**Background**

Builders of handling machines and machine tools need a compact AC servo motor to drive toothed-belt axes, some of them vertical. It bolts to machines already in the field and runs on their existing drives. We make electric motors and their components. Our winders insert coils by hand and are few, and our lathes hold about 0.018 mm on a 50 mm diameter.

**Goals**

- 2.7 N m continuous and 11 N m peak torque, at up to 6,000 rpm.
- Hold a hanging load of 1.5 N m at the shaft with the power off.
- Carry 450 N of belt pull at the middle of the shaft end, for 20,000 hours at full speed.
- IP65, in coolant spray and oil mist, at up to 40 °C.
- Cables that a fitter can exchange on the machine without soldering.
- 12,000 motors a year, at a works cost of no more than €240 each.

**Constraints**

- Flange 82 mm square, with four M6 screws on a 95 mm circle, put in from the motor's side. Pilot 50 j6, 2.5 mm high.
- Shaft end 14 k6 x 30 mm, with a 5 x 5 x 20 mm key and an M5 centre thread.
- No more than 280 mm long behind the flange face and 80 mm high above the shaft's axis, cables excepted. Nothing may stand below the flange's lower edge.
- Mass no more than 5.2 kg.
- The drives have a DC link of 300 to 700 V, and give 6 A rms continuously and 27 A rms for a moment. They feed a resolver with 7 V at 10 kHz, and read a winding thermistor and a 5 V serial memory that holds the motor's data. A 24 V output drops out with the stop circuit.
- Two cables, 12 and 8.5 mm thick, leave rearward, parallel to the shaft.

---

Three loads shape this motor: 11 N m at the air gap, 450 N of belt pull in front of the flange, and the heat of 2.7 N m in a closed body. The spray rules out a fan, so the heat must leave through the housing and the flange.

**Torque from an 82 mm square**

The flange limits the stator to about 72 mm outside. I choose a 41 mm bore, a 40 mm rotor and an 80 mm stack. At the middle of the gap, 2.7 N m is then a shear of 2.7 / (2π x 0.02025² x 0.08) = 13 kPa, and the peak is 53 kPa. Surface magnets can give that.

Nine coils on single teeth would make shorter winding heads, but with six poles their winding factor is 0.866. The same torque needs 15% more ampere-turns, which is a third more heat for the same copper. I have length to spare and no heat to spare, so I take 18 slots with full-pitch coils. All 18 coils have the same shape and 16 turns of 0.8 mm wire, which helps a small team of winders; every second one is wound the other way round. Six in series make a phase, and the phases meet in a star.

I estimate 37 V per 1,000 rpm, or 0.61 N m per ampere, so 2.7 N m takes about 4.4 A. I size the winding for 5.3 A, to allow for hot magnets and losses. Each phase has 6 x 3.9 m of wire, or 0.81 ohms, so the copper makes 3 x 5.3² x 0.81 = 68 W cold and about 100 W hot. The current density is 10.5 A/mm², which is high. The winding is therefore impregnated, and the stator is shrunk straight into the housing. Slot liners and wedges are 0.25 mm PPSU film, which can be folded hot and keeps its shape at the 155 °C where the thermistor trips.

Three whole slots to each pole make a motor cog. I split the magnets into four rings, each turned 5° from the last, which spreads them over one 20° slot pitch. That costs about 4% of the torque and needs only plain arcs. Each of the 24 magnets weighs 7.4 g and pulls outward with 0.0074 x 0.0182 x 628² = 53 N at full speed. The glue carries that, and a glass band holds any magnet that comes loose.

The core sits on the shaft by its press fit alone, 0.01 to 0.04 mm tight. At the loose end the pressure is about 33 MPa, and with a friction of 0.09 it holds well over 100 N m, so a key would only weaken the shaft. The price is a press of up to about 60 kN, even with oil on the seat, and with the shaft's collar on the anvil. On the collar's 153 mm² that is 390 MPa, and normalised C45 yields at about 305. The shaft must be quenched and tempered to 430 MPa or the fit's tight end eased, and the pressing tested.

**Where the shaft is held**

The bearings' middles lie 168 mm apart, and the belt pulls 34 mm in front of the first. The front bearing takes 450 x 202 / 168 = 541 N and the rear one 91 N. An ordinary 6203 of 9.6 kN would last about 15,500 hours at 6,000 rpm. The high-capacity type of 11.3 kN lasts about 25,000, in the same room. The C45 shaft bends most inside that bearing, with 450 x 34 = 15,300 N mm on 17 mm, or 32 MPa.

The power-off hold calls for a brake. I buy a permanent-magnet one of 2.2 N m that opens on 24 V, and put it between the winding and the rear bearing. Its air gap is set to 0.25 mm, and narrows as the front bearing's spring takes up the rear bearing's play. If the front bearing located the shaft, about 150 mm away, the aluminium would outgrow the steel by 150 x 0.000011 x 80 = 0.13 mm when hot, half the gap. So the rear 6201 locates, right behind the brake and in front of the resolver, and the front bearing floats against a 90 N wave washer.

**Housings**

An extruded body with a separate flange would put a joint between the front bearing and the stator, where the air gap is only 0.5 mm. A block that holds flange and body weighs 2.75 kg, and milling would turn about two thirds of it to chips. At 12,000 a year and €240, I die-cast flange and body as one in aluminium A380, and machine only fits, faces and holes. Iron would add more than 2 kg to the two housings and break the mass limit.

The body is 81 mm square. Its corners are cut back to 27.5 mm from the axis, so that the M6 heads, whose centres lie at 33.6, can be reached from behind. Flutes in the bore and cored holes in the flange thin the heavy lobes beside those corners.

The stator's bore is 71.91 mm and the sheets are 72 +0.07/-0.02, so the fit is 0.06 to 0.17 tight. Heating the housing to 160 °C opens it by 0.22, enough to drop over the stator. In service, heat takes back about 0.05. The loosest pair then has little grip left, so a set screw from below enters a notch in the stator and stops it from turning.

A second casting holds the brake, the rear bearing and the resolver, and carries the terminal box. It centres on a 77 mm spigot and is held by four M4 screws.

**Cables and water**

Angled round connectors stand some 50 mm above their seat. On a body that reaches 40.5 they would pass the 80 mm limit. A low box, whose top is 69.7 above the axis, takes both cables straight from behind. They carry latching plugs that pass the lid's window, so a fitter needs only a screwdriver, a hex key and, for a new grommet, a knife. A split clamp closes its jaws to 1 mm under each cable's diameter and squeezes one rubber grommet round both.

Inside, the phase leads rise through a silicone grommet that grips them taut, away from the brake. The feedback wires have a window of their own. The cable's earth goes to an M4 screw on bare metal.

O-rings seal the housing joint and the feedback cover, and a flat gasket seals the lid. A fluororubber lip seal, greased and facing outward, runs at 5.3 m/s on a track that must be hardened, which isn't in the model yet. The cover and clamp are moulded in PA6-GF30, which needs neither machining nor paint.

**Assembly and repair**

The wound stator goes into the hot housing. The rotor is built complete with brake and both bearings, each pressed on by its inner ring, and slides in from behind. The seal follows from the front. The rear housing slides over the bearing while the leads are drawn up through their window. The resolver is turned to the magnets' angle and clamped, then come boards, cover and lid.

Resolver, boards and cables can be reached by opening the cover or the lid. The brake is shut in by a pressed bearing, so changing it is a workshop job.

**Check against the brief**

- 2.7 N m continuous: to be tested in 40 °C air, above all at 6,000 rpm, where iron losses add to the copper's heat. Those losses, and what housing and flange can shed, must be worked out first. I expect the housing to reach about 100 °C over the stator, and the plugs are rated for 105 °C, so their margin needs measuring. Metal that hot burns at a touch, so a yellow hot-surface sign of steel foil sticks on top of the housing, in front of the terminal box. The motor's instructions must call for a vented guard on the machine wherever a hand can reach the motor.
- 11 N m peak: to be tested. It takes 11 / 0.61 = 18 A, and I expect 24 A once the iron saturates, against the drive's 27 A. Continuous current is 5.3 A against 6 A.
- 6,000 rpm: missed at the 300 V end, because the winding alone needs 37 x 6 x √2 = 314 V. A 700 V link has more than twice that. More speed at 300 V would need fewer turns and more current. But 15 turns still need 294 V before any load, and 14 would draw 5.3 x 16 / 14 = 6.1 A, past the drives' 6 A. At 11 N m the copper takes √6 x 24 x 0.81 = 48 V more, and the winding's inductance a share still to be worked out. That leaves less than 6,000 x 252 / 314 = 4,800 rpm. Before release you must tell me whether that, and less than 5,700 rpm at light load, will do on a 300 V link.
- Holding 1.5 N m: not shown hot. The brake is rated for 2.2 N m, but heat weakens its magnets, so its maker must confirm the torque at working temperature.
- Belt pull for 20,000 hours: to be tested. The front bearing's fatigue life is about 25,000 hours, but the hot grease and the lip seal must last as long. The grease's life must be calculated, and a seal change planned if the lip wears out sooner.
- IP65: to be tested.
- Cable exchange without soldering: met. Both cables leave rearward.
- Drive signals: met, with a resolver for 7 V at 10 kHz, a thermistor, a 5 V memory on the feedback board and a 24 V brake.
- Flange, screws, shaft end, key and thread: met, with 82 mm square, four 6.6 mm holes on 95 mm, 14 +0.012/+0.001 x 30 mm, 5 x 5 x 20 mm and M5.
- Pilot 50 j6: missed by 0.002 mm. I allow +0.011/-0.007, since our lathes hold no closer. Every pilot is therefore gauged and any under 49.995 mm rejected, which lets only 50 j6 leave the works and costs a few castings.
- Length: met, with 248.6 of 280 mm to the clamp screws' heads.
- Height: met, with 69.7 of 80 mm. Nothing stands below the flange.
- Mass: met, with 4.65 of 5.2 kg.
- €240: not costed, so it stays open until parts and labour are priced. Die-cast housings, plain magnet arcs, like coils and unpainted mouldings serve it.
- 12,000 a year: not shown. That is 216,000 coils inserted by hand, so the time for a stator must be set against our winders' hours.

design.py (build123d, millimetres) builds the pieces and their assembly, and ends with product, the parts list, where each made piece names the folder of its shop programs. Its other words: bodies: what moves as one, the first standing still; joins: how the copies of a body hold; joints: a tree, each at 0 in the pose drawn; order: each copy with the way it comes from, and how far; show: about six seconds of the product at work; stands: false if it is held, hung or bolted down; mounted: what a wall, door or bench holds; part_of: the larger machine; in_place: wound, tied or threaded where it sits; carries: the load of its use; yearly: how many are made in a year; spec: the ratings, loads, sizes and flows of such a product; drives: what moves each axis; harnesses: wires and cables with their ends, holds and runs, cut to length; tolerances: datums, sizes and fits that matter, by piece. Part 1 of 2:

FILE: design.py
"""AC servo motor with an 82 mm flange: six poles, 2.7 N m, resolver, holding brake and terminal box."""

import functools
import math

from build123d import *


# The pieces share the motor's frame: X across, Y up, Z along the shaft, rearward from the flange face.

# Flange and body
FLANGE, FLANGE_T, FLANGE_R = 82, 8, 7
MOUNT_CIRCLE, MOUNT_HOLE, MOUNT_CHAMFER = 95, 6.6, 0.5  # four M6 screws, ISO 273 medium
PILOT_D, PILOT_H = 50, 2.5  # centring pilot 50 j6
PILOT_GROOVE_R, PILOT_GROOVE_W = 20, 4.4  # cores out the hub behind the pilot
EDGE_BREAK = 0.4  # on the stator housing's cut edges that a hand meets
FLANGE_PARTING, FLANGE_DRAFT = FLANGE_T - 0.5, 1
BODY = 81
RELIEF_EDGE, RELIEF_ROOT = 27, 27.5  # from the axis to a corner relief's wall
RELIEF_R, EDGE_R, FLANGE_BLEND = 4, 2.5, 0.8
SEAM_Z, EAR_Z, REAR_Z, END_Z = 149, 155, 233, 243
TIE_X, TIE_Y = 36, 22.5  # housing screws
CORE_DRAFT, CORE_FLOOR, BORE_STOCK = 0.55, 5, 0.25  # the long core; its stock at the seam
LOBE_ANGLE, FLUTE_W = 31, 9  # the body's eight heavy lobes are thinned by flutes in the bore
LOBE_PIN = (35.6, 22.3, 5.5, 18)  # X, Y, diameter and depth of the holes that core them out behind the flange
WARNING_SIGN = (34.6, 1.5, 0.2)  # the circle round its 30 mm triangle, corner radius, thickness; on the body's top it stays below the flange's edge

# Rear housing: its section behind the ears, which the draft narrows by REAR_TAPER a side
REAR_HALF, CHANNEL_Y, CHANNEL_X, SLOPE_Y, REAR_TAPER = 26.3, 17.3, 32.8, 29.2, 0.8
SEAT_Y = 44  # top of the terminal box's seat

# Feedback cover
COVER_T, COVER_TOP, COVER_WALL = 3.5, 38, 2.5
DOME_D, DOME_Z, DOME_R, DOME_BLEND, DOME_BOSS = 67, 242.5, 1.5, 0.9, 18
COVER_RIBS, COVER_RIB_T = ((0, 38.5), (58, 41), (90, 37.3), (160, 39.5)), 2  # angle and reach; each has a twin opposite
COVER_SCREWS = [(36.6, 13), (-17, 34.5), (-36.6, -13), (17, -34.5)]
COVER_SEAT_T, COVER_SEAT_W = 2, 7.4
PRY_X, PRY_NOTCH = 6, (6, 3, 1.2)  # width, reach and height of two notches for a screwdriver in the cover's lower edge

# Terminal box lid and cable clamp
LID_W, LID_LEDGE, LID_TOP, LID_PARTING, LID_DRAFT = 52, 51.3, 69.7, 47, 1.5
HOOD_HALF, HOOD_NOSE, HOOD_FRONT, HOOD_CHEEK, HOOD_REAR, HOOD_R, HOOD_BLEND = 24, 13, 155, 162.5, 223.5, 3.5, 1.6
NECK_HALF, NECK_END, GLAND_Z = 17.5, 235, 240.5
LID_SCREW_X, LID_SCREW_Z, LID_SEAT, LID_SEAT_W = 21.7, (153.3, 228.7), 49, 7.4  # the rear screws sit lower than the ledge
CLAMP_LOW, CLAMP_HIGH, CLAMP_T, CLAMP_R = 42, 68.7, 2.5, 5
CLAMP_SCREWS = [(-21.7, 55.5), (21.7, 55.5)]
CLAMP_DIMPLES, CLAMP_DIMPLE_D = (42.6, 17.8), 5
CABLE_Y, JAW_Y, LIP_HALF, CLAMP_PLAY = 56, 52.7, 17.5, 0.2
CABLES = [(-9, 12, 13.3), (8.3, 8.5, 9.3)]  # power and feedback: X, the cable's diameter, the opening in the clamp's face
CABLE_GRIP = 1  # the shut jaws stand this much closer than the cable is thick
PEG_ROOT, PEG_TIP, PEG_L = 4.8, 2.2, 2.3  # four cones that draw the jaws together by up to 1.4
ENTRY = (30.8, 16.4, 3)  # width, height, corner: the lid's window, which the cables' plugs pass
GROMMET_RIM, GROMMET_WEB, GROMMET_L, GROMMET_SKIN = 2.3, 2.5, 4.5, 0.8
GROMMET_SQUEEZE, GROMMET_LIP, RUBBER_TIGHT = 0.7, 0.5, 0.15  # along the cable, round it, and against the walls
BOX_HALF, BOX_CORNER, BOX_FLOOR, BOX_VAULT = 21.6, 6.4, 32, 36  # the room in the box seat
GASKET_W, GASKET_T, GASKET_GAP, REBATE_DRAFT = 3.2, 2, 1.6, 3
WINDOW, WINDOWS = (19, 16, 4), [(-5, 163.5), (5, 218.5)]  # width, length, corner, and X, Z: for the power and the feedback leads
LEAD_HOLES = [(0, -4.5, 3.3), (5.5, -4.5, 2), (6, 5, 1.8)]  # X, Z from the window's middle, and diameter: phases or link, thermistor, brake
LEAD_RIM, LEAD_BARB, LEAD_RADII = 1.2, 0.4, (31.8, 32.6, 37.3)  # the lead grommet's flange and barb; its inner face, the barb's back and its outer face
SCREW_PAD = (37.8, [(-17.5, 225.5)], 5.2)  # height, place, radius: keeps the top cover screw's hole out of the sealed box
FOOT_POCKET = (187.5, 46, 68)  # Z, width, length
FOOT_PINS = [(-19.5, -33.5, 5), (-12.5, -36, 3.2), (12.5, -36, 3.2), (21.8, -31.8, 3.6)]  # X, Y, diameter: cored holes in heavy corners
STOCK = 0.5  # on the machined faces of the castings

# Stator: 18 slots with a two-layer lap winding, six coils a phase in series, in star
SHEET, SHEETS, STACK_Z = 0.5, 160, 45
STACK_L = SHEET * SHEETS
STACK_END = STACK_Z + STACK_L
STATOR_D, STATOR_BORE, STATOR_SHRINK = 72, 41, 0.09
SLOTS, TOOTH_W, SLOT_MOUTH, SLOT_TOP, SLOT_FLOOR, SLOT_R = 18, 3.8, 2.2, 21.4, 31, 2
SLOT_PITCH = 360 / SLOTS
STATOR_NOTCH, STATOR_SCREW_Z = (4.1, 35), STACK_Z + STACK_L / 2  # width and floor; a set screw from below enters it and clocks the stator
LINER_T, LINER_CUFF, WEDGE_LAP, WEDGE_R = 0.25, 3, 3.6, 0.55
COIL_TURNS, WIRE_D, BUNDLE_D, COIL_BEND = 16, 0.8, 3.8, 3
COIL_LAYERS, COIL_NOSE, COIL_STRAIGHT, COIL_RISE = (28.85, 24.7), (32.7, 25.2), 5, 14
NOSE_R, HEAD_H, COIL_END_OPENING = 28, 16.1, 3
HEAD_Z = STACK_END + HEAD_H
COIL_ENDS = {-1: (31.2, 7, 13.2), 1: (25.3, 6, 14.2)}  # start and finish: radius, angle from the nose, height over the stack
LACING_R, LACING_T, PHASE_PAPER_T, HEAD_WRAP_T = (21.7, 33.4), 0.3, 0.18, 0.36
THERMISTOR_D, THERMISTOR_L, THERMISTOR_AT = 2.8, 6, 70
THERMISTOR_SEAT = Pos(NOSE_R - 0.2, (BUNDLE_D + THERMISTOR_D) / 2 + PHASE_PAPER_T, STACK_L + COIL_RISE - 2)

# Rotor: six poles in four rings, staggered against cogging
POLES, MAGNET_RINGS, MAGNET_T, MAGNET_ARC, MAGNET_GLUE = 6, 4, 3, 52, 0.04
RING_L, STAGGER = STACK_L / MAGNET_RINGS, SLOT_PITCH / MAGNET_RINGS  # each ring's pack is stacked to its height within half a sheet
MAGNET_L = 19.6  # lies on the shortest pack, clear of the next packs' lugs
ROTOR_D, BAND_T, CORE_BORE, CORE_PRESS = 40, 0.3, 20, 0.04
CORE_R = ROTOR_D / 2 - BAND_T - MAGNET_T
CORE_LUG = (2.1, 0.8)  # width and height of the lugs that space the magnets
STACKING_R, STACKING_D, STACKING_POLES = 13.4, 2, (0, 60, 120, 0)  # a pair of holes for each ring's turn on the stacking pins
BALANCE_D, BALANCE_T, BALANCE_EDGE = 34, 4, 0.5

# Bearings and seals
FRONT_BEARING, FRONT_BEARING_Z = (17, 40, 12), 13  # 6203, takes the belt's pull and floats against the wave washer
REAR_BEARING, REAR_BEARING_Z = (12, 32, 10), 182  # 6201, locates the shaft between brake and resolver, so that heat leaves their gaps alone
COLLAR_Z, REAR_BEARING_END = FRONT_BEARING_Z + FRONT_BEARING[2], REAR_BEARING_Z + REAR_BEARING[2]
JOURNAL_FIT, SEAT_FIT = 0.01, 0.01
JOURNAL_BAND, SEAT_BAND = [-0.009, 0], [-0.01, 0.006]  # from the sizes as drawn: k5 with 0.001 more above, and H6
SEAL, SEAL_Z, SEAL_SHOULDER_D = (17, 30, 7), 1.5, 27  # DIN 3760 A; its back is pressed to the bore's floor, so that the greased lip faces the water or gear oil outside
TRACK_D = SEAL[0] - 0.05  # within the seal's h11; the front bearing slips over it without scoring it
WAVE_WASHER, WAVE_PRESS = (39.1, 33, 0.5, 2), 0.2  # outside, inside, sheet, working height; drawn this far into the bearing
WAVE_Z, FRONT_HUB_Z = FRONT_BEARING_Z - WAVE_WASHER[3], COLLAR_Z + 0.8
NIP = 0.15  # the resolver stands this proud of its bosses, so that the clamps bear on the narrowest too
SPIGOT_D, SPIGOT_L, SPIGOT_PLAY = 77, 5.5, 0.03
CORD, GROOVE_DEPTH, GROOVE_W = 1.5, 1.2, 2  # O-rings, squeezed by a fifth
GROOVE_Z = SEAM_Z - 2 - GROOVE_W
MOUTH_D, COVER_SPIGOT_D, COVER_SPIGOT_L = 66.2, 66, 3.5
COVER_GROOVE_DEPTH = 1.15  # shallower, as the moulded spigot strays more than a turned one

# Shaft end to DIN 748 with a DIN 6885 A key and a DIN 332 centre thread
SHAFT_D, SHAFT_L, SHAFT_TAP, COLLAR_D, TAIL_Z = 14, 30, (5, 12.5, 17), 23, 222.5
KEY_W, KEYWAY_W, KEY_DEPTH, KEY_L, BRAKE_KEY_L = 5, 4.97, 3, 20, 12  # keyways P9

# Brake and resolver
BRAKE_D, BRAKE_BORE, BRAKE_Z, BRAKE_CIRCLE = 58, 26, 166, 51
BRAKE_GAP = 0.25  # set with the rear bearing's rings flush; it narrows as the wave washer takes up their play
BRAKE_FACE_Z = REAR_BEARING_Z  # the magnet's back is the rear bearing's cap
HUB_BORE, HUB_D, HUB_Z, ARMATURE_D = 15, 24, 159, 52  # the armature's hub reaches through the magnet to the bearing
SHIM_T = 0.5  # DIN 988, picked in steps of 0.05
BRAKE_SHIM, BEARING_SHIM = (12, 18), (22, 32)  # the one sets the air gap, the other takes up the outer ring's end play
HUB_END = REAR_BEARING_Z - SHIM_T
SPACER, SPACER_EDGE = (12.1, 17.5), 0.3  # the resolver's nut clamps the inner ring and the hub through it
WALL_Z = 186.5  # rear face of the bearing wall
RESOLVER_D, RESOLVER_BODY, RESOLVER_BORE, RESOLVER_Z, RESOLVER_L, RESOLVER_COLLAR = 37, 34.5, 10, 198, 16, 6
RESOLVER_END = RESOLVER_Z + RESOLVER_L
CLEAT_Z = RESOLVER_Z + RESOLVER_COLLAR
CLEAT_D, CLEAT_FLAT, CLEAT_T, CLEAT_CIRCLE = 10.4, 4, 1.5, 45.2
TAIL_THREAD, NUT_H = (8, 1), 6.8

# Boards
BOARD_T, BOARD_HOLE = 1.6, 3.2
BOARD_Y, BOARD_Z = 41, 200  # the connection board's underside and origin
BOARD_OUTLINE = [(-20.5, 163.5), (-1.5, 163.5), (-1.5, 172.5, 1), (21, 172.5), (21, 215.5), (-3, 215.5), (-3, 194, 1), (-20.5, 194)]
BOARD_SCREWS, BOARD_RESTS = [(0, 184.3), (12.5, 193.5)], [(-19.5, 188), (19.5, 175)]
WINDING_PADS, WINDING_HOLE = [(-4.7 - 5.4 * k, 166.7) for k in range(3)], 1.75
POWER_SOCKET, POWER_PEG = (-9.8, 176.5), (-2.85, 7.3, 3)  # its first pin; from there to its peg, and the peg's hole
EARTH_AT, EARTH_Y, EARTH_WASHER_T = (-10.5, 222), 43, 0.8  # behind the 25 that the power plug needs to come out
FEEDBACK_D, FEEDBACK_Z, FEEDBACK_CIRCLE, FEEDBACK_NOTCH = 61, 225, 53, (36, 10)
POWER_NETS = {"W": "grey", "V": "black", "U": "brown"}  # in the order of the pins, with their wires' colours
THERMISTOR_NETS, BRAKE_NETS = {"TM1": "blue", "TM2": "white"}, {"BRAKE_24V": "red", "BRAKE_0V": "black"}
RESOLVER_NETS = {"R1": "white", "R2": "green", "S1": "red", "S3": "black", "S2": "yellow", "S4": "blue"}
FEEDBACK_NETS = {"+5V": "orange", "GND": "brown", "SCL": "violet", "SDA": "grey", **RESOLVER_NETS}

# Tapped holes: thread, its depth, the drill's depth
PITCH = {3: 0.5, 4: 0.7, 5: 0.8}
CLEARANCE, WASHER_T = {3: 3.4, 4: 4.5}, 0.5
TIE_TAP, LID_TAP, EARTH_TAP, SMALL_TAP = (4, 12, 14.5), (4, 10, 12.5), (4, 8, 9.2), (3, 7.5, 9)


def station(z):
    return Plane.XY.offset(z)


def level(y):
    """A level plane at height y, with the coordinates X and Z; its normal points down."""
    return Plane.XZ.offset(-y)


def polar(radius, angle):
    return radius * math.cos(math.radians(angle)), radius * math.sin(math.radians(angle))


def slope(degrees):
    return math.tan(math.radians(degrees))


def both_sides(half):
    """An outline that is symmetric about X = 0, from its right half."""
    return [*half, *[(-x, *rest) for x, *rest in reversed(half)]]


def outline(corners):
    """A face through corners (x, y) or (x, y, radius)."""
    if sum(a[0] * b[1] - a[1] * b[0] for a, b in zip(corners, corners[1:] + corners[:1])) < 0:
        corners = corners[::-1]
    with BuildSketch() as face:
        Polygon(*[c[:2] for c in corners], align=None)
        for x, y, radius in (c for c in corners if len(c) == 3):
            fillet(face.vertices().sort_by_distance((x, y, 0))[0], radius)
    return face.sketch


def turned(profile):
    """A body of revolution about Z through corners (radius, z) or (radius, z, fillet)."""
    with BuildPart() as body:
        revolve(Plane.XZ * outline(profile), Axis.Z)
    return body.part


def circle_of(diameter, count, start):
    return [polar(diameter / 2, start + 360 * k / count) for k in range(count)]


MOUNT_HOLES = circle_of(MOUNT_CIRCLE, 4, 45)
LOBE_HOLES = both_sides([(x, side * y) for x, y in (LOBE_PIN[:2], LOBE_PIN[1::-1]) for side in (-1, 1)])
TIE_SCREWS = both_sides([(TIE_X, -TIE_Y), (TIE_X, TIE_Y)])
LID_SCREWS = both_sides([(LID_SCREW_X, z) for z in LID_SCREW_Z])
BRAKE_SCREWS = both_sides([polar(BRAKE_CIRCLE / 2, angle) for angle in (-60, 60)])
CLEAT_SCREWS = circle_of(CLEAT_CIRCLE, 3, 90)
FEEDBACK_SCREWS = circle_of(FEEDBACK_CIRCLE, 3, 30)
UPRIGHT = Rot(-90, 0, 0)  # turns a screw's head up


def tapped(thread, depth, drilled):
    """A blind tapped hole from z = 0 down, ending in the drill's point."""
    core = (thread - PITCH[thread]) / 2
    return turned([(0, 0), (thread / 2, 0), (thread / 2, -depth), (core, -depth), (core, -drilled), (0, -drilled - core * slope(31))])


def countersink(diameter):
    """A 90 degree cone that breaks the edge of a hole which goes from z = 0 down."""
    mouth = diameter / 2 + EDGE_BREAK
    return turned([(0, EDGE_BREAK), (mouth + EDGE_BREAK, EDGE_BREAK), (0, -mouth)])


def core_pins(pins, z, depth=9):
    return [Pos(x, y, z) * turned([(0, 0), (d / 2, 0), (d / 2 - depth * slope(3), -depth, 0.8), (0, -depth)]) for x, y, d in pins]


def body_section():
    """The square with four corner reliefs that let a key reach the mounting screws."""
    half = BODY / 2
    corner = [(half, RELIEF_EDGE, EDGE_R), (RELIEF_ROOT, RELIEF_ROOT, RELIEF_R), (RELIEF_EDGE, half, EDGE_R)]
    return outline(both_sides([(x, -y, r) for x, y, r in reversed(corner)] + corner))


def rear_section(inset, top):
    """The section behind the ears: side flats, screw channels, foot and box seat."""
    half, wall = BODY / 2 - inset, REAR_HALF - inset
    channel = [(half, CHANNEL_Y - inset, 1), (CHANNEL_X - inset, CHANNEL_Y - inset + 0.4, 2), (wall, SLOPE_Y, 8)]
    return outline(both_sides([(wall, -half, 2), *[(x, -y, r) for x, y, r in reversed(channel)], *channel, (wall, top)]))


def ear_section(inset, top):
    half, wall = BODY / 2 - inset, REAR_HALF - inset
    ear = [(half, RELIEF_EDGE - inset, EDGE_R), (wall, RELIEF_ROOT - inset, RELIEF_R)]
    return outline(both_sides([(wall, -half, 2), *[(x, -y, r) for x, y, r in reversed(ear)], *ear, (wall, top)]))


def rear_skin(stock=0):
    top = SEAT_Y + stock
    with BuildPart() as skin:
        loft([station(SEAM_Z - stock) * ear_section(-0.02 * (EAR_Z - SEAM_Z + stock), top), station(EAR_Z) * ear_section(0, top)], ruled=True)
        loft([station(EAR_Z) * rear_section(0, top), station(REAR_Z + stock) * rear_section(REAR_TAPER, top)], ruled=True)
    return skin.part


def cover_skin():
    plate_z, foot = REAR_Z + COVER_T, DOME_D / 2 + 0.1
    with BuildPart() as skin:
        extrude(station(REAR_Z) * rear_section(REAR_TAPER, COVER_TOP), amount=COVER_T, taper=1.5)
        with BuildSketch(station(REAR_Z + COVER_SEAT_T)):  # screw seats, open to the rim
            for (x, y), angle in zip(COVER_SCREWS, (20, 90, 200, 270)):
                with Locations(Pos(x, y) * Rot(0, 0, angle) * Pos(5, 0)):
                    SlotCenterToCenter(10, COVER_SEAT_W)
        extrude(amount=COVER_T, taper=-3, mode=Mode.SUBTRACT)
        add(turned([(0, REAR_Z), (foot + DOME_BLEND, REAR_Z), (foot + DOME_BLEND, plate_z), (foot, plate_z, DOME_BLEND), (DOME_D / 2 - 0.3, DOME_Z, DOME_R),
                    (DOME_BOSS / 2, DOME_Z), (DOME_BOSS / 2 - 0.2, END_Z), (1.9, END_Z), (1.6, END_Z - 0.4), (1.3, END_Z - 0.4), (1.1, END_Z), (0, END_Z)]))
        for angle, reach in COVER_RIBS:
            root = DOME_D / 2 - 1
            gusset = outline([(root, plate_z - 1), (reach, plate_z - 1), (reach, plate_z), (root + 0.4, DOME_Z - 0.7), (root, DOME_Z - 0.7)])
            for turn in (angle, angle + 180):
                extrude(Rot(0, 0, turn) * (Plane.XZ * gusset), amount=COVER_RIB_T / 2, both=True)
    return skin.part


def gland_face(top):
    """The outline that the lid's cable flange and the clamp share."""
    return outline(both_sides([(LID_W / 2, CLAMP_LOW, CLAMP_R), (LID_W / 2 - 0.5, top, CLAMP_R)]))


def lid_skin():
    plan = outline(both_sides([(HOOD_NOSE, HOOD_FRONT, 5), (HOOD_HALF, HOOD_CHEEK, 5), (HOOD_HALF, HOOD_REAR - 1, 4.6), (NECK_HALF, HOOD_REAR + 2.2, 3.5),
                               (NECK_HALF, NECK_END - 1.5, 4), (LID_W, NECK_END + 3, 5), (LID_W, GLAND_Z + 10, 5)]))
    base = outline([(SEAT_Y, SEAM_Z), (LID_PARTING, SEAM_Z), (LID_LEDGE, SEAM_Z + 0.2, 0.5), (LID_LEDGE, GLAND_Z + 20), (SEAT_Y, GLAND_Z + 20)])
    with BuildPart() as skin:
        extrude(level(LID_PARTING) * plan, amount=LID_PARTING - LID_TOP, taper=LID_DRAFT)
        fillet(skin.edges().group_by(Axis.Y)[-1], HOOD_R)
        extrude(Plane.YZ * base, amount=2 * LID_W, both=True)
        ledge = skin.faces().filter_by(Plane.XZ).filter_by_position(Axis.Y, LID_LEDGE - 0.1, LID_LEDGE + 0.1)[0]
        fillet(ledge.inner_wires()[0].edges(), HOOD_BLEND)
        with Locations((0, CLAMP_LOW, NECK_END)):  # the cable flange hangs below the seat
            Box(2 * LID_W, LID_PARTING - CLAMP_LOW, 10, align=(Align.CENTER, Align.MIN, Align.MIN))
        with BuildPart(mode=Mode.INTERSECT):
            extrude(station(GLAND_Z) * gland_face(LID_TOP), amount=NECK_END - GLAND_Z)
            flanks = outline(both_sides([(LID_W / 2, CLAMP_LOW), (LID_W / 2 - 0.5, LID_TOP, CLAMP_R)]))
            extrude(station(NECK_END) * flanks, amount=SEAM_Z - NECK_END)
        with BuildSketch(level(LID_SEAT)):
            with Locations(both_sides([(LID_SCREW_X + 5, LID_SCREW_Z[1])])):
                SlotCenterToCenter(10, LID_SEAT_W)
        extrude(amount=LID_SEAT - LID_LEDGE - HOOD_BLEND, taper=-2, mode=Mode.SUBTRACT)
    return skin.part


def spigot_face():
    """The rear housing's centring spigot and its joint face, from the tip outward as (radius, z)."""
    spigot, tip = (SPIGOT_D - SPIGOT_PLAY) / 2, SEAM_Z - SPIGOT_L
    return [(spigot - 0.4, tip), (spigot, tip + 0.7), (spigot, SEAM_Z), (FLANGE * 0.7, SEAM_Z)]


@functools.cache
def stator_skin():
    """Flange, pilot and body in one; the flange's back is a shallow cone, which gives the four side slides their draft."""
    face, pilot, lean = -PILOT_H - STOCK, PILOT_D / 2 + STOCK, slope(0.8)
    back = [(r, FLANGE_T + (MOUNT_CIRCLE / 2 - r) * lean) for r in (FLANGE, pilot)]
    with BuildPart() as skin:
        add(turned([(0, face), (pilot - 0.1, face), (pilot + 0.1, -STOCK), (FLANGE, -STOCK), *back, (0, FLANGE_T)]))
        extrude(station(FLANGE_T / 2) * body_section(), amount=SEAM_Z + STOCK - FLANGE_T / 2)
        fillet(skin.edges(Select.NEW), FLANGE_BLEND)
        with BuildPart(mode=Mode.INTERSECT):
            with BuildSketch(station(FLANGE_PARTING)) as rim:
                RectangleRounded(FLANGE, FLANGE, FLANGE_R)
            extrude(rim.sketch, amount=-2 * FLANGE_T, taper=FLANGE_DRAFT)
            extrude(rim.sketch, amount=SEAM_Z)
    return skin.part


def flute():
    """A shallow groove along the bore, from the floor to the seam, that stays inside the spigot's seat."""
    length = SEAM_Z + STOCK - CORE_FLOOR
    crest, taper = SPIGOT_D / 2 - BORE_STOCK, length * slope(CORE_DRAFT)
    with BuildPart() as groove:
        extrude(station(SEAM_Z + STOCK) * outline(about_x([(STATOR_D / 2 - 6, FLUTE_W / 2 + 3), (BODY / 2 + 2, FLUTE_W / 2 - 2)])), amount=-length, taper=CORE_DRAFT)
        add(Rot(0, 0, 180) * turned([(0, CORE_FLOOR), (crest - taper, CORE_FLOOR, 1.5), (crest, SEAM_Z + STOCK), (0, SEAM_Z + STOCK)]), mode=Mode.INTERSECT)
        fillet(groove.edges().filter_by(lambda edge: edge.length > length / 2).sort_by(Axis.X)[-2:], 1.2)
    return groove.part


@functools.cache
def stator_room():
    """What the long core leaves open: the fluted bore, the bearing seat and the room round its ribbed hub."""
    seat, shoulder, hub = FRONT_BEARING[1] / 2 - STOCK, WAVE_Z + STOCK, FRONT_HUB_Z
    mouth, end, groove = STATOR_D / 2 - BORE_STOCK, SEAM_Z + STOCK, flute()
    with BuildPart() as room:
        add(turned([(0, shoulder), (seat - 0.4, shoulder, 0.5), (seat + 0.2, hub), (23.6, hub), (24.4, CORE_FLOOR, 1.5),
                    (mouth - (end - CORE_FLOOR) * slope(CORE_DRAFT), CORE_FLOOR, 1.5), (mouth, end), (0, end)]))
        for side in (-1, 1):
            with PolarLocations(0, 4, side * LOBE_ANGLE):
                add(groove)
        with BuildSketch(station(COLLAR_Z - 7)):
            with PolarLocations(29.5, 8):
                Rectangle(14, 2.6)
        extrude(amount=-COLLAR_Z, taper=-3, mode=Mode.SUBTRACT)
    return room.part


def flange_cores():
    """What the fixed half leaves open: the seal's bore, a groove that cores out the hub, and a hole in each lobe."""
    face, seal, neck, floor = -PILOT_H - STOCK, SEAL[1] / 2 - STOCK, SEAL_SHOULDER_D / 2 - STOCK, SEAL_Z + SEAL[2] - STOCK
    diameter, depth = LOBE_PIN[2:]
    lobes, rims = [(x, y, diameter) for x, y in LOBE_HOLES], [(PILOT_GROOVE_R + side * PILOT_GROOVE_W / 2, face) for side in (-1, 1)]
    return [turned([(0, face), (seal + 0.2, face), (seal - 0.3, floor), (neck, floor), (neck - 0.3, WAVE_Z + STOCK), (0, WAVE_Z + STOCK)]),
            turned([*rims, (21.4, 7, 1), (18.4, 7, 1)]), *[Rot(180, 0, 0) * pin for pin in core_pins(lobes, STOCK, depth)]]


@functools.cache
def stator_casting():
    skin, room, cores = stator_skin(), stator_room(), flange_cores()
    with BuildPart() as casting:
        add(skin)
        add([room, *cores], mode=Mode.SUBTRACT)
    return casting.part


def bearing_bore():
    seat, neck = (FRONT_BEARING[1] + SEAT_FIT) / 2, SEAL_SHOULDER_D / 2
    return [(seat + 0.5, FRONT_HUB_Z), (seat, COLLAR_Z), (seat, WAVE_Z), (neck - 0.5, WAVE_Z)]


def seal_bore():
    seat, neck, floor = SEAL[1] / 2, SEAL_SHOULDER_D / 2, SEAL_Z + SEAL[2]
    return [(seat + 0.4, -PILOT_H), (seat, 1.2 - PILOT_H), (seat, floor), (neck, floor), (neck, WAVE_Z + 1.5)]


def flange_face():
    return [(PILOT_D / 2 - 0.5, -PILOT_H), (PILOT_D / 2, 0.5 - PILOT_H), (PILOT_D / 2, 0), (FLANGE * 0.7, 0)]


def stator_bore():
    """The bores for the spigot and the stator, from the seam inward."""
    mouth, lead, bore, tip = SPIGOT_D / 2, STATOR_D / 2 + 0.3, (STATOR_D - STATOR_SHRINK) / 2, SEAM_Z - SPIGOT_L
    return [(mouth + 0.4, SEAM_Z), (mouth, SEAM_Z - 1), (mouth, tip - 0.5), (lead, tip - 1.5), (lead, STACK_END + 2), (bore, STACK_END + 1), (bore, STACK_Z), (bore - 2, STACK_Z)]


def make_stator_housing():
    hole, mouth = tapped(*TIE_TAP), MOUNT_HOLE / 2 + MOUNT_CHAMFER
    mount = turned([(0, 0), (mouth, 0), (MOUNT_HOLE / 2, MOUNT_CHAMFER), (MOUNT_HOLE / 2, FLANGE_T + 1), (0, FLANGE_T + 1)])
    vee = PILOT_GROOVE_W / 2 + EDGE_BREAK
    breaks = [turned([(PILOT_GROOVE_R - vee, -PILOT_H), (PILOT_GROOVE_R + vee, -PILOT_H), (PILOT_GROOVE_R, vee - PILOT_H)]),
              *[Pos(x, y) * Rot(180, 0, 0) * countersink(LOBE_PIN[2]) for x, y in LOBE_HOLES],
              *[Pos(x, y, FLANGE_T) * countersink(MOUNT_HOLE) for x, y in MOUNT_HOLES],
              Pos(0, -BODY / 2, STATOR_SCREW_Z) * Rot(90, 0, 0) * countersink(4)]
    with BuildPart() as housing:
        add(stator_casting())
        add(turned([(0, -5), (0, WAVE_Z + 1.5), *reversed(seal_bore()), *flange_face(), (FLANGE, -5)]), mode=Mode.SUBTRACT)
        add(turned([(0, SEAM_Z + 1), (FLANGE, SEAM_Z + 1), (FLANGE, SEAM_Z), *stator_bore(), *bearing_bore(), (0, WAVE_Z)]), mode=Mode.SUBTRACT)
        with Locations(MOUNT_HOLES):
            add(mount, mode=Mode.SUBTRACT)
        with Locations([(x, y, SEAM_Z) for x, y in TIE_SCREWS]):
            add(hole, mode=Mode.SUBTRACT)
        with BuildSketch(level(-STATOR_NOTCH[1])):  # M4 for the stator's set screw
            with Locations((0, STATOR_SCREW_Z)):
                Circle(2)
        extrude(amount=BODY / 2, mode=Mode.SUBTRACT)
        flange = housing.faces().filter_by(Plane.XY).filter_by_position(Axis.Z, -0.1, 0.1)[0]
        chamfer(flange.outer_wire().edges(), EDGE_BREAK)
        add(breaks, mode=Mode.SUBTRACT)
    return housing.part


def box_corners(more=0):
    """The terminal box's opening, which passes inside the four lid screws; more widens it all round."""
    front, rear = LID_SCREW_Z
    side, inner, reach = BOX_HALF + more, LID_SCREW_X - BOX_CORNER + more, BOX_CORNER - more
    return both_sides([(inner, front + 0.3 - more, 1 + more), (inner, front + reach, 4.8 - more), (side, front + reach, 1 + more),
                       (side, rear - reach, 1 + more), (inner, rear - reach, 4.8 - more), (inner, rear - 0.3 + more, 1 + more)])


def wall_windows():
    """They part the bearing wall from the thick side flats."""
    sector = outline([(0, 0), polar(BODY, -40), polar(BODY, 40)])
    with BuildPart() as windows:
        with BuildSketch(station(BRAKE_FACE_Z - 4)) as plan:
            with PolarLocations(0, 2):
                add(sector)
            Circle(22.8, mode=Mode.SUBTRACT)
            Circle(33.1, mode=Mode.INTERSECT)
            fillet(plan.vertices(), 2.5)
        extrude(amount=WALL_Z - BRAKE_FACE_Z + 6, taper=1.5)
    return windows.part


@functools.cache
def rear_room():
    """The brake's room, the bearing seat and the resolver's room, as cast."""
    seat, pilot, shoulder, top = REAR_BEARING[1] / 2 - STOCK, BRAKE_D / 2 - STOCK, REAR_BEARING_END + SHIM_T - STOCK, CLEAT_Z + STOCK
    start, recess, windows = SEAM_Z - SPIGOT_L - STOCK, RESOLVER_D / 2 - STOCK, wall_windows()
    with BuildPart() as room:
        add(turned([(0, start), (34, start), (33.1, BRAKE_FACE_Z - 2, 1.5), (pilot + 0.2, BRAKE_FACE_Z - 2), (pilot, BRAKE_FACE_Z - STOCK), (seat + 0.2, BRAKE_FACE_Z - STOCK),
                    (seat - 0.3, shoulder), (12.6, shoulder), (12.3, RESOLVER_Z + STOCK), (recess - 0.2, RESOLVER_Z + STOCK), (recess + 0.2, top), (21, top),
                    (21.7, WALL_Z, 0.8), (32.2, WALL_Z, 1.5), (MOUTH_D / 2 - 0.25, REAR_Z + STOCK), (0, REAR_Z + STOCK)]))
        with BuildSketch(station(REAR_Z + STOCK)):  # flutes that thin the side flats
            Circle(MOUTH_D / 2 + 0.8)
            Rectangle(BODY, 30, mode=Mode.INTERSECT)
            Circle(MOUTH_D / 2 - 4, mode=Mode.SUBTRACT)
        extrude(amount=WALL_Z - REAR_Z, taper=1)
        with BuildSketch(station(CLEAT_Z - NIP)):  # bosses for the resolver's clamps
            with Locations(CLEAT_SCREWS):
                Circle(3.6)
        extrude(amount=WALL_Z - 1 - CLEAT_Z, taper=-2, mode=Mode.SUBTRACT)
        with BuildSketch(station(FEEDBACK_Z + STOCK)):  # posts for the feedback board
            with PolarLocations(FEEDBACK_CIRCLE / 2 + 3, 3, 30):
                SlotCenterToCenter(6, 6)
        extrude(amount=WALL_Z - 1 - FEEDBACK_Z - STOCK, taper=-1, mode=Mode.SUBTRACT)
        with BuildSketch(station(RESOLVER_Z + 2)):  # ribs from the hub to the wall
            with PolarLocations(27, 6, 30):
                Rectangle(14, 2.6)
        extrude(amount=WALL_Z - 3 - RESOLVER_Z, taper=-2, mode=Mode.SUBTRACT)
        add(windows)
    return room.part


@functools.cache
def box_room():
    """What the top slide leaves open: the box seat with its bosses, and the two windows for the leads."""
    with BuildPart() as room:
        extrude(level(SEAT_Y + STOCK) * outline(box_corners()), amount=SEAT_Y + STOCK - BOX_FLOOR, taper=2.5)
        with Locations((0, 0, SEAM_Z)):
            Cylinder(BOX_VAULT, REAR_Z - SEAM_Z, align=(Align.CENTER, Align.CENTER, Align.MIN), mode=Mode.SUBTRACT)
        for y, places, radius in ((BOARD_Y + STOCK, BOARD_SCREWS, 3.2), (BOARD_Y, BOARD_RESTS, 2.6), (EARTH_Y + STOCK, [EARTH_AT], 4.2), SCREW_PAD):
            with BuildSketch(level(y)):
                with Locations(places):
                    Circle(radius)
            extrude(amount=y + 1 - BOX_FLOOR, taper=-3, mode=Mode.SUBTRACT)
        with BuildSketch(level(BOX_VAULT + 1)):
            with Locations(WINDOWS):
                RectangleRounded(*WINDOW)
        extrude(amount=12, taper=3)
        with BuildSketch(level(SEAT_Y + STOCK)):  # cored leads for the lid's screws
            with Locations(LID_SCREWS):
                Circle(1.55)
        extrude(amount=9.5, taper=2)
    return room.part


@functools.cache
def foot_room():
    """A pocket that cores out the foot from below."""
    with BuildPart() as room:
        with BuildSketch(level(-FLANGE / 2)):
            with Locations((0, FOOT_POCKET[0])):
                RectangleRounded(*FOOT_POCKET[1:], 2.5)
        extrude(amount=-11, taper=3)
        with Locations((0, 0, SEAM_Z)):
            Cylinder(BOX_VAULT + 1, REAR_Z - SEAM_Z, align=(Align.CENTER, Align.CENTER, Align.MIN), mode=Mode.SUBTRACT)
    return room.part


@functools.cache
def rear_casting():
    spigot, start = SPIGOT_D / 2 + STOCK, SEAM_Z - SPIGOT_L - STOCK
    with BuildPart() as casting:
        add(rear_skin(STOCK))
        add(turned([(0, start), (spigot - 0.2, start), (spigot, SEAM_Z), (0, SEAM_Z)]))
        add(rear_room(), mode=Mode.SUBTRACT)
        add(box_room(), mode=Mode.SUBTRACT)
        add(foot_room(), mode=Mode.SUBTRACT)
        add(core_pins(FOOT_PINS, REAR_Z + STOCK), mode=Mode.SUBTRACT)
    return casting.part


def brake_bore():
    """The brake's pilot and the rear bearing's seat, from the seam inward."""
    pilot, seat, shoulder = BRAKE_D / 2 + 0.03, (REAR_BEARING[1] + SEAT_FIT) / 2, REAR_BEARING_END + SHIM_T
    return [(pilot + 0.8, BRAKE_FACE_Z - 2.3), (pilot, BRAKE_FACE_Z - 1.5), (pilot, BRAKE_FACE_Z), (seat + 0.4, BRAKE_FACE_Z), (seat, BRAKE_FACE_Z + 0.8),
            (seat, shoulder), (13, shoulder), (13, RESOLVER_Z + 1)]


def resolver_bore():
    """The cover's O-ring step and the resolver's seat, from the rear face inward."""
    step, mouth, seat = COVER_SPIGOT_D / 2 + COVER_GROOVE_DEPTH, MOUTH_D / 2, RESOLVER_D / 2 + 0.015
    rim = [(step + 0.2, REAR_Z), (step, REAR_Z - 0.4), (step, REAR_Z - GROOVE_W), (mouth, REAR_Z - GROOVE_W), (mouth, FEEDBACK_Z), (22.5, FEEDBACK_Z)]
    hub = [(22.5, CLEAT_Z - NIP), (seat + 0.4, CLEAT_Z - NIP), (seat, CLEAT_Z - 0.5), (seat, RESOLVER_Z), (12, RESOLVER_Z)]
    return rim, hub


def make_rear_housing():
    rim, hub = resolver_bore()
    tip = SEAM_Z - SPIGOT_L
    small = tapped(*SMALL_TAP)
    with BuildPart() as housing:
        add(rear_casting())
        add(turned([(0, tip - 1), (0, RESOLVER_Z + 1), *reversed(brake_bore()), (BRAKE_D / 2, tip), *spigot_face(), (FLANGE, tip - 1)]), mode=Mode.SUBTRACT)
        add(turned([(0, REAR_Z + 1), (FLANGE, REAR_Z + 1), (FLANGE, REAR_Z), *rim, *hub, (0, RESOLVER_Z)]), mode=Mode.SUBTRACT)
        add(tube(SPIGOT_D - 2 * GROOVE_DEPTH, SPIGOT_D + 2, GROOVE_Z, GROOVE_Z + GROOVE_W), mode=Mode.SUBTRACT)
        with BuildSketch(level(SEAT_Y)):  # the lid's seat
            Rectangle(FLANGE, 2 * END_Z)
        extrude(amount=-1, mode=Mode.SUBTRACT)
        for plane, places, diameter in ((level(BOARD_Y + 1), BOARD_SCREWS, 10), (level(EARTH_Y + 1), [EARTH_AT], 10)):  # spot faces
            with BuildSketch(plane):
                with Locations(places):
                    Circle(diameter / 2)
            extrude(amount=1, mode=Mode.SUBTRACT)
        for start, end, places, thread in ((SEAM_Z, EAR_Z, TIE_SCREWS, 4), (BRAKE_FACE_Z, WALL_Z, BRAKE_SCREWS, 3)):
            with BuildSketch(station(start)):
                with Locations(places):
                    Circle(CLEARANCE[thread] / 2)
            extrude(amount=end - start, mode=Mode.SUBTRACT)
        with Locations([(x, y, z) for z, places in ((REAR_Z, COVER_SCREWS), (CLEAT_Z - NIP, CLEAT_SCREWS), (FEEDBACK_Z, FEEDBACK_SCREWS)) for x, y in places]):
            add(small, mode=Mode.SUBTRACT)
        for y, places, hole in ((SEAT_Y, LID_SCREWS, tapped(*LID_TAP)), (BOARD_Y, BOARD_SCREWS, small), (EARTH_Y, [EARTH_AT], tapped(*EARTH_TAP))):
            with Locations([Pos(x, y, z) * UPRIGHT for x, z in places]):
                add(hole, mode=Mode.SUBTRACT)
    return housing.part


def pry_notches():
    width, reach, height = PRY_NOTCH
    with BuildPart() as notches:
        with BuildSketch(station(REAR_Z)):
            with Locations(both_sides([(PRY_X, REAR_TAPER - BODY / 2)])):
                RectangleRounded(width, 2 * reach, 1)
        extrude(amount=height, taper=3)
    return notches.part


def make_feedback_cover():
    spigot, inner, tip, floor = COVER_SPIGOT_D / 2, COVER_SPIGOT_D / 2 - 1.5, REAR_Z - COVER_SPIGOT_L, DOME_Z - COVER_WALL
    with BuildPart() as cover:
        add(cover_skin())
        add(turned([(0, tip), (spigot - 0.4, tip), (spigot, tip + 1), (spigot, REAR_Z), (0, REAR_Z)]))
        add(turned([(0, tip), (inner + 0.2, tip), (inner, floor, 1), (0, floor)]), mode=Mode.SUBTRACT)
        with BuildSketch(station(REAR_Z)):
            with Locations(COVER_SCREWS):
                Circle(CLEARANCE[3] / 2)
        extrude(amount=COVER_T, mode=Mode.SUBTRACT)
        add(pry_notches(), mode=Mode.SUBTRACT)
    return cover.part


def lid_room():
    half, neck = HOOD_HALF - COVER_WALL - 0.2, NECK_HALF - 1.6
    plan = outline(both_sides([(HOOD_NOSE - 0.8, HOOD_FRONT + COVER_WALL, 3), (half, HOOD_CHEEK + 1.3, 3), (half, HOOD_REAR - 2.6, 3), (neck, HOOD_REAR + 0.4, 2), (neck, LID_SCREW_Z[1] - 0.8, 2.5)]))
    with BuildPart() as room:
        extrude(level(SEAT_Y) * plan, amount=SEAT_Y - LID_TOP + COVER_WALL, taper=2)
        fillet(room.edges().group_by(Axis.Y)[-1], 1.2)
        extrude(level(SEAT_Y) * outline(box_corners()), amount=SEAT_Y - LID_LEDGE + 3, taper=2)
        extrude(level(SEAT_Y) * outline(box_corners(GASKET_W + 0.2)), amount=-GASKET_GAP, taper=REBATE_DRAFT)  # the gasket's rebate
    return room.part


def entry_outline(more=0):
    width, height, corner = ENTRY
    with BuildSketch() as face:
        RectangleRounded(width + 2 * more, height + 2 * more, corner + more)
    return face.sketch


def cable_entry():
    """The window through the lid's neck, with the pocket for the grommet."""
    floor = GLAND_Z - GROMMET_L
    with BuildPart() as entry:
        extrude(Pos(0, CABLE_Y, GLAND_Z) * entry_outline(GROMMET_RIM + 0.1), amount=-GROMMET_L, taper=2)
        extrude(Pos(0, CABLE_Y, floor) * entry_outline(), amount=HOOD_REAR + 2 - floor, taper=1.5)
    return entry.part


@functools.cache
def lid_casting():
    with BuildPart() as casting:
        add(lid_skin())
        add(lid_room(), mode=Mode.SUBTRACT)
        add(cable_entry(), mode=Mode.SUBTRACT)
    return casting.part


def make_terminal_lid():
    with BuildPart() as lid:
        add(lid_casting())
        with BuildSketch(level(SEAT_Y)):
            with Locations(LID_SCREWS):
                Circle(CLEARANCE[4] / 2)
        extrude(amount=SEAT_Y - LID_LEDGE, mode=Mode.SUBTRACT)
        with BuildSketch(station(GLAND_Z)):  # M4 for the clamp
            with Locations(CLAMP_SCREWS):
                Circle(2)
        extrude(amount=-9, mode=Mode.SUBTRACT)
    return lid.part


# Each cable is pushed through grommet and lid with its plugs on, and plugged; the lid then slides along the cables to its seat.
# The clamp's halves are laid round the cables. As the screws press them together, the upper half's cones
# enter the lower half's sockets and draw the jaws into the jackets; the screws pass through slots.
CLAMP_PEGS = both_sides([(CLAMP_DIMPLES[0] / 2, (CLAMP_LOW + CLAMP_HIGH + side * CLAMP_DIMPLES[1]) / 2) for side in (-1, 1)])


def clamp_plate(openings):
    """One layer of the cable clamp, with "jaws" that grip, "round" openings, or "arches" that are open below."""
    with BuildSketch() as plate:
        add(gland_face(CLAMP_HIGH))
        for x, cable, opening in CABLES:
            with BuildSketch(mode=Mode.SUBTRACT):
                if openings == "jaws":
                    for side, mode in ((1, Mode.ADD), (-1, Mode.INTERSECT)):
                        with Locations((x, CABLE_Y + side * CABLE_GRIP / 2)):
                            Circle(cable / 2, mode=mode)
                elif openings == "arches":
                    SlotCenterPoint((x, CLAMP_LOW), (x, CABLE_Y), opening)
                else:
                    with Locations((x, CABLE_Y)):
                        Circle(opening / 2)
        with Locations(CLAMP_SCREWS):
            SlotOverall(CLEARANCE[4] + CABLE_GRIP, CLEARANCE[4], rotation=90, mode=Mode.SUBTRACT)
    return plate.sketch


def clamp_lip(play):
    return outline(both_sides([(LIP_HALF + play, CABLE_Y - play), (LIP_HALF + play, LID_TOP)]))


def clamp_cones(length, play=0):
    root, z = (PEG_ROOT + play) / 2, GLAND_Z + CLAMP_T
    tip = root - (PEG_ROOT - PEG_TIP) / 2 * length / PEG_L
    return [Pos(x, y) * turned([(0, z), (root, z), (tip, z - length), (0, z - length)]) for x, y in CLAMP_PEGS]


def make_upper_clamp():
    """Drops over the cables from above; its lip is the upper jaw, and fills the lower clamp's slot."""
    jaws, arches, lip = clamp_plate("jaws"), clamp_plate("arches"), clamp_lip(-CLAMP_PLAY)
    (power_x, *_), (signal_x, *_) = CABLES
    with BuildPart() as clamp:
        with BuildSketch(station(GLAND_Z + CLAMP_T)):
            add(arches)
            with Locations((power_x, JAW_Y)):
                Rectangle(signal_x - power_x, JAW_Y, align=(Align.MIN, Align.MAX), mode=Mode.SUBTRACT)
        extrude(amount=CLAMP_T)
        with BuildSketch(station(GLAND_Z)):
            add(jaws)
            add(lip, mode=Mode.INTERSECT)
        extrude(amount=CLAMP_T)
        add(clamp_cones(PEG_L))
        with BuildSketch(station(GLAND_Z + 2 * CLAMP_T)):
            with Locations(CLAMP_PEGS):
                Circle(CLAMP_DIMPLE_D / 2)
        extrude(amount=-0.5, mode=Mode.SUBTRACT)
    return clamp.part


def make_lower_clamp():
    """Slides under the cables from below; its plate is the lower jaw, and its pad closes the upper clamp's arches."""
    (power_x, _, power), (signal_x, _, signal) = CABLES
    left, right, top = power_x - power / 2 + CLAMP_PLAY, signal_x + signal / 2 - CLAMP_PLAY, JAW_Y - 2 * CLAMP_PLAY
    jaws, plate, lip, pad = clamp_plate("jaws"), clamp_plate("round"), clamp_lip(0), outline([(left, 0), (right, 0), (right, top), (left, top)])
    with BuildPart() as clamp:
        with BuildSketch(station(GLAND_Z)):
            add(jaws)
            add(lip, mode=Mode.SUBTRACT)
        extrude(amount=CLAMP_T)
        with BuildSketch(station(GLAND_Z + CLAMP_T)):
            add(plate)
            add(pad, mode=Mode.INTERSECT)
        extrude(amount=CLAMP_T)
        add(clamp_cones(CLAMP_T, CLAMP_PLAY), mode=Mode.SUBTRACT)
    return clamp.part


def make_cable_grommet():
    """A rim that the clamp squeezes, round a thinner web that hugs both cables; with them it fills 87% of its pocket. Drawn at its free size."""
    # As delivered, two skins shut it; the fitter cuts them out and slits the web between the holes, so that the plugs pass the unbroken rim
    length = GROMMET_L + GROMMET_SQUEEZE
    with BuildPart() as grommet:
        extrude(station(length) * entry_outline(GROMMET_RIM + 0.1 + RUBBER_TIGHT), amount=-length, taper=2)
        extrude(station(length) * entry_outline(0.3), amount=GROMMET_WEB - length, taper=3, mode=Mode.SUBTRACT)
        for x, cable, _ in CABLES:
            lip = cable / 2 - GROMMET_LIP
            add(Pos(x, 0) * turned([(0, GROMMET_SKIN), (lip, GROMMET_SKIN), (lip + 0.2, GROMMET_WEB), (0, GROMMET_WEB)]), mode=Mode.SUBTRACT)
    return grommet.part


def vault(inner, outer):
    """A shell about the motor's axis, seen from the front window's middle."""
    return Pos(-WINDOWS[0][0], 0) * tube(2 * inner, 2 * outer, -BODY, BODY)


def make_lead_grommet():
    """Shuts a window in the box's floor and grips the leads, so that no slack can be pushed back toward the rotor."""
    # A knife slit from each hole to the rim lets the leads in; it closes in the window and isn't drawn
    (width, length, corner), (inner, barb, outer) = WINDOW, LEAD_RADII
    with BuildPart() as grommet:
        for more, under, over in ((LEAD_BARB, inner, barb), (0, barb, BOX_VAULT), (LEAD_RIM, BOX_VAULT, outer)):
            with BuildPart():
                with BuildSketch(level(SEAT_Y)):
                    RectangleRounded(width + 2 * more, length + 2 * more, corner + more)
                extrude(amount=SEAT_Y)
                add(vault(under, over), mode=Mode.INTERSECT)
        with BuildSketch(level(SEAT_Y)):
            for x, z, diameter in LEAD_HOLES:
                with Locations((x, z)):
                    Circle(diameter / 2)
        extrude(amount=SEAT_Y, mode=Mode.SUBTRACT)
    return grommet.part

def make_lid_gasket():
    with BuildPart() as gasket:
        extrude(outline(box_corners(GASKET_W)), amount=GASKET_T)
        extrude(outline(box_corners()), amount=GASKET_T, mode=Mode.SUBTRACT)
    return gasket.part


def slot_half(x, inset=0):
    """Half a slot's width at x from the axis: the teeth have parallel flanks."""
    return x * slope(SLOT_PITCH / 2) - (TOOTH_W / 2 + inset) / math.cos(math.radians(SLOT_PITCH / 2))


def about_x(half):
    return [*half, *[(x, -y, *rest) for x, y, *rest in reversed(half)]]


def slot_corners():
    return about_x([(STATOR_BORE / 2 - 1, SLOT_MOUTH / 2, 0.3), (SLOT_TOP, SLOT_MOUTH / 2), (SLOT_TOP, slot_half(SLOT_TOP)), (SLOT_FLOOR, slot_half(SLOT_FLOOR), SLOT_R)])


def make_stator_lamination():
    slot = outline(slot_corners())
    with BuildPart() as sheet:
        with BuildSketch():
            Circle(STATOR_D / 2)
            with Locations((0, -STATOR_NOTCH[1])):
                Rectangle(STATOR_NOTCH[0], STATOR_D, align=(Align.CENTER, Align.MAX), mode=Mode.SUBTRACT)
            Circle(STATOR_BORE / 2, mode=Mode.SUBTRACT)
            with PolarLocations(0, SLOTS):
                add(slot, mode=Mode.SUBTRACT)
        extrude(amount=SHEET)
    return sheet.part


def liner_corners(inset):
    floor = SLOT_FLOOR - inset
    return about_x([(SLOT_TOP, slot_half(SLOT_TOP, inset)), (floor, slot_half(floor, inset), SLOT_R - inset)])


def wedge_corners(inset):
    tip, back = SLOT_TOP + WEDGE_LAP, SLOT_TOP + inset
    return about_x([(tip, slot_half(tip, LINER_T + inset)), (back, slot_half(back, LINER_T + inset), WEDGE_R - inset)])


def make_slot_liner():
    with BuildPart() as liner:
        extrude(outline(liner_corners(0) + liner_corners(LINER_T)[::-1]), amount=STACK_L + 2 * LINER_CUFF)
    return liner.part


def make_slot_wedge():
    """A channel under the tooth tips, whose legs lap the liner from inside."""
    with BuildPart() as wedge:
        extrude(outline(wedge_corners(0) + wedge_corners(LINER_T)[::-1]), amount=STACK_L + 2 * LINER_CUFF)
    return wedge.part


def coil_corners():
    """A diamond coil's centre line: along the floor of one slot, and back along the top of the third slot on."""
    (low, high), span = COIL_LAYERS, 1.5 * SLOT_PITCH
    head = [(*polar(low, -span), COIL_STRAIGHT), (COIL_NOSE[0], 0, COIL_RISE), (COIL_NOSE[1], 0, COIL_RISE), (*polar(high, span), COIL_STRAIGHT)]
    return [(x, y, STACK_L + z) for x, y, z in head] + [(x, y, -z) for x, y, z in reversed(head)]


def make_coil():
    with BuildPart() as coil:
        with BuildLine() as path:
            FilletPolyline(*coil_corners(), radius=COIL_BEND, close=True)
        line = path.wire()
        with BuildSketch(Plane(line @ 0, z_dir=line % 0)):
            Circle(BUNDLE_D / 2)
        sweep(path=line)
    return coil.part


def phase_paper():
    """Folded round a coil's head from cuff to cuff, so that two layers lie wherever phases cross."""
    head = coil_corners()[:4]
    start, end = ((x, y, STACK_L + LINER_CUFF) for x, y, _ in (head[0], head[-1]))
    with BuildPart() as paper:
        with BuildLine() as path:
            FilletPolyline(start, *head, end, radius=COIL_BEND)
        with BuildSketch(Plane(start)):
            Circle(BUNDLE_D / 2 + PHASE_PAPER_T)
            Circle(BUNDLE_D / 2, mode=Mode.SUBTRACT)
        sweep(path=path.wire())
    return paper.part


def make_rear_phase_paper():
    with BuildPart() as paper:
        add(phase_paper())
        with Locations([(*polar(radius, side * turn), STACK_L + rise + 0.7) for side, (radius, turn, rise) in COIL_ENDS.items()]):
            Sphere(COIL_END_OPENING / 2, mode=Mode.SUBTRACT)  # the lap opens for the coil's sleeved ends, on the side away from its neighbours
    return paper.part


def make_front_phase_paper():
    with BuildPart() as paper:
        mirror(phase_paper(), station(STACK_L / 2))
    return paper.part


def make_head_wrap():
    """Two turns of tape round a laced end winding, between it and the housing."""
    bore = 2 * (LACING_R[1] + LACING_T)
    return tube(bore, bore + 2 * HEAD_WRAP_T, 0, HEAD_H)


def make_lacing():
    """Tape that loops round the end winding over every tooth."""
    inner, outer = LACING_R
    loop = [outline([(inner - t, 1 - t, 1 + t), (outer + t - 2, 1 - t, 1 + t), (outer + t, COIL_RISE - 4, 4 + t), (outer + t, HEAD_H + t, 3 + t), (inner - t, HEAD_H + t, 4 + t)]) for t in (LACING_T, 0)]
    with BuildPart() as turn:
        extrude(Plane.XZ * (loop[0] - loop[1]), amount=0.75, both=True)
    with BuildPart() as lacing:
        add(tube(2 * NOSE_R + 2.4, 2 * NOSE_R + 4.4, HEAD_H, HEAD_H + LACING_T))
        with PolarLocations(0, SLOTS, SLOT_PITCH / 2):
            add(turn.part)
    return lacing.part


def make_thermistor():
    return turned([(0, 0), (THERMISTOR_D / 2, 0, 1.2), (THERMISTOR_D / 2, THERMISTOR_L), (0, THERMISTOR_L)])


def tube(bore, outside, start, end):
    return turned([(bore / 2, start), (outside / 2, start), (outside / 2, end), (bore / 2, end)])


def shaft_steps():
    """The shaft's outline as (radius, z), from each end up to the collar."""
    end, track, journal, collar = (SHAFT_D + JOURNAL_FIT) / 2, TRACK_D / 2, (FRONT_BEARING[0] + JOURNAL_FIT) / 2, COLLAR_D / 2
    front = [(end - 0.8, -SHAFT_L), (end, 0.8 - SHAFT_L), (end, 0), (SEAL[0] / 2 - 0.2, 0), (track, 0.6), (track, FRONT_BEARING_Z), (journal, FRONT_BEARING_Z), (journal, COLLAR_Z),
             (collar - 0.5, COLLAR_Z), (collar, COLLAR_Z + 0.5)]
    seats = [(TAIL_THREAD[0], TAIL_Z, 0.8), (RESOLVER_BORE - 0.02, RESOLVER_END - 2, 0.3), (REAR_BEARING[0] + JOURNAL_FIT, RESOLVER_Z - 1, 0.5), (HUB_BORE - 0.02, HUB_END - 1, 0.5),
             (CORE_BORE - 0.4, HUB_Z, 0.5)]
    rear = []
    for (diameter, z, lead), stop in zip(seats, [seat[1] for seat in seats[1:]] + [STACK_END + BALANCE_T + 2]):
        rear += [(diameter / 2 - lead, z), (diameter / 2, z - lead), (diameter / 2, stop)]
    core = (CORE_BORE + CORE_PRESS) / 2
    return front, rear + [(core, STACK_END + BALANCE_T + 1), (core, STACK_Z - BALANCE_T), (collar, STACK_Z - BALANCE_T)]


THREAD_RELIEF = (6.5, RESOLVER_END - 2, 2)  # diameter, start, width
KEYWAYS = [(SHAFT_D, -SHAFT_L / 2, KEY_L), (HUB_BORE, (HUB_Z + HUB_END) / 2, BRAKE_KEY_L)]  # shaft, middle, length


def make_shaft():
    (front, rear), (relief, start, width) = shaft_steps(), THREAD_RELIEF
    with BuildPart() as shaft:
        add(turned([(0, -SHAFT_L), *front, *reversed(rear), (1.5, TAIL_Z), (0, TAIL_Z - 1.5 / slope(30))]))
        add(tube(relief, COLLAR_D, start, start + width), mode=Mode.SUBTRACT)
        for diameter, z, length in KEYWAYS:
            with BuildSketch(level(diameter / 2 - KEY_DEPTH)):
                with Locations((0, z)):
                    SlotOverall(length, KEYWAY_W, rotation=90)
            extrude(amount=-KEY_W, mode=Mode.SUBTRACT)
        add(Pos(0, 0, -SHAFT_L) * Rot(180, 0, 0) * tapped(*SHAFT_TAP), mode=Mode.SUBTRACT)
        add(turned([(0, -SHAFT_L), (3.5, -SHAFT_L), (0, 3.5 / slope(30) - SHAFT_L)]), mode=Mode.SUBTRACT)
    return shaft.part


def stacking_holes():
    """Each ring goes over the fixture's two pins by its own pair, which turns it on from the last by STAGGER."""
    return [hole for ring, pole in enumerate(STACKING_POLES) for hole in circle_of(2 * STACKING_R, 2, pole + ((MAGNET_RINGS - 1) / 2 - ring) * STAGGER)]


def make_rotor_lamination():
    width, height = CORE_LUG
    with BuildPart() as sheet:
        with BuildSketch():
            Circle(CORE_R - MAGNET_GLUE)
            with PolarLocations(CORE_R, POLES, 180 / POLES):
                Rectangle(2 * height, width)
            Circle(CORE_BORE / 2, mode=Mode.SUBTRACT)
            with Locations(stacking_holes()):
                Circle(STACKING_D / 2, mode=Mode.SUBTRACT)
        extrude(amount=SHEET)
    return sheet.part


def make_magnet():
    with BuildPart() as magnet:
        with BuildSketch(Plane.XZ.rotated((0, 0, -MAGNET_ARC / 2))):
            with Locations((CORE_R, (RING_L - MAGNET_L) / 2)):
                Rectangle(MAGNET_T, MAGNET_L, align=Align.MIN)
        revolve(axis=Axis.Z, revolution_arc=MAGNET_ARC)
    return magnet.part


def make_rotor_band():
    return tube(ROTOR_D - 2 * BAND_T, ROTOR_D, 0, STACK_L)


def make_balance_ring():
    with BuildPart() as ring:
        add(tube(CORE_BORE, BALANCE_D, 0, BALANCE_T))
        chamfer(ring.edges().filter_by(GeomType.CIRCLE), BALANCE_EDGE)
    return ring.part


def make_bearing_spacer():
    with BuildPart() as ring:
        add(tube(*SPACER, 0, RESOLVER_Z - REAR_BEARING_END))
        chamfer(ring.edges().filter_by(GeomType.CIRCLE), SPACER_EDGE)
    return ring.part


def make_resolver_clamp():
    """Turned with its flat inward, it lets the resolver pass."""
    with BuildPart() as clamp:
        with BuildSketch():
            Circle(CLEAT_D / 2)
            Circle(CLEARANCE[3] / 2, mode=Mode.SUBTRACT)
            with Locations((CLEAT_FLAT, 0)):
                Rectangle(CLEAT_D, CLEAT_D, align=(Align.MIN, Align.CENTER), mode=Mode.SUBTRACT)
        extrude(amount=CLEAT_T)
    return clamp.part


def on_board(x, z, *rest):
    """A place in the box, in the connection board's own frame."""
    return x, BOARD_Z - z, *rest


def make_connection_board():
    across, along, peg = POWER_PEG
    with BuildPart() as board:
        extrude(outline([on_board(*corner) for corner in BOARD_OUTLINE]), amount=BOARD_T)
        for places, diameter in ((BOARD_SCREWS, BOARD_HOLE), (WINDING_PADS, WINDING_HOLE), ([(POWER_SOCKET[0] + across, POWER_SOCKET[1] + along)], peg)):
            with Locations([on_board(*place) for place in places]):
                Hole(diameter / 2)
    return board.part


def make_feedback_board():
    width, floor = FEEDBACK_NOTCH
    with BuildPart() as board:
        with BuildSketch():
            Circle(FEEDBACK_D / 2)
            with Locations((0, floor)):  # room for the two plugs
                RectangleRounded(width, FEEDBACK_D, 1, align=(Align.CENTER, Align.MIN), mode=Mode.SUBTRACT)
            with Locations(FEEDBACK_SCREWS):
                Circle(BOARD_HOLE / 2, mode=Mode.SUBTRACT)
        extrude(amount=BOARD_T)
    return board.part


# Bought units and standard parts


def make_brake_magnet():
    length, hole = BRAKE_FACE_Z - BRAKE_Z, tapped(*SMALL_TAP)
    with BuildPart() as magnet:
        add(tube(BRAKE_BORE, BRAKE_D, 0, length))
        chamfer(magnet.edges().filter_by(GeomType.CIRCLE), 0.5)
        add(tube(40, 46, 0, 1), mode=Mode.SUBTRACT)  # the potted coil lies between the two poles
        with Locations([(x, y, length) for x, y in BRAKE_SCREWS]):
            add(hole, mode=Mode.SUBTRACT)
    return magnet.part
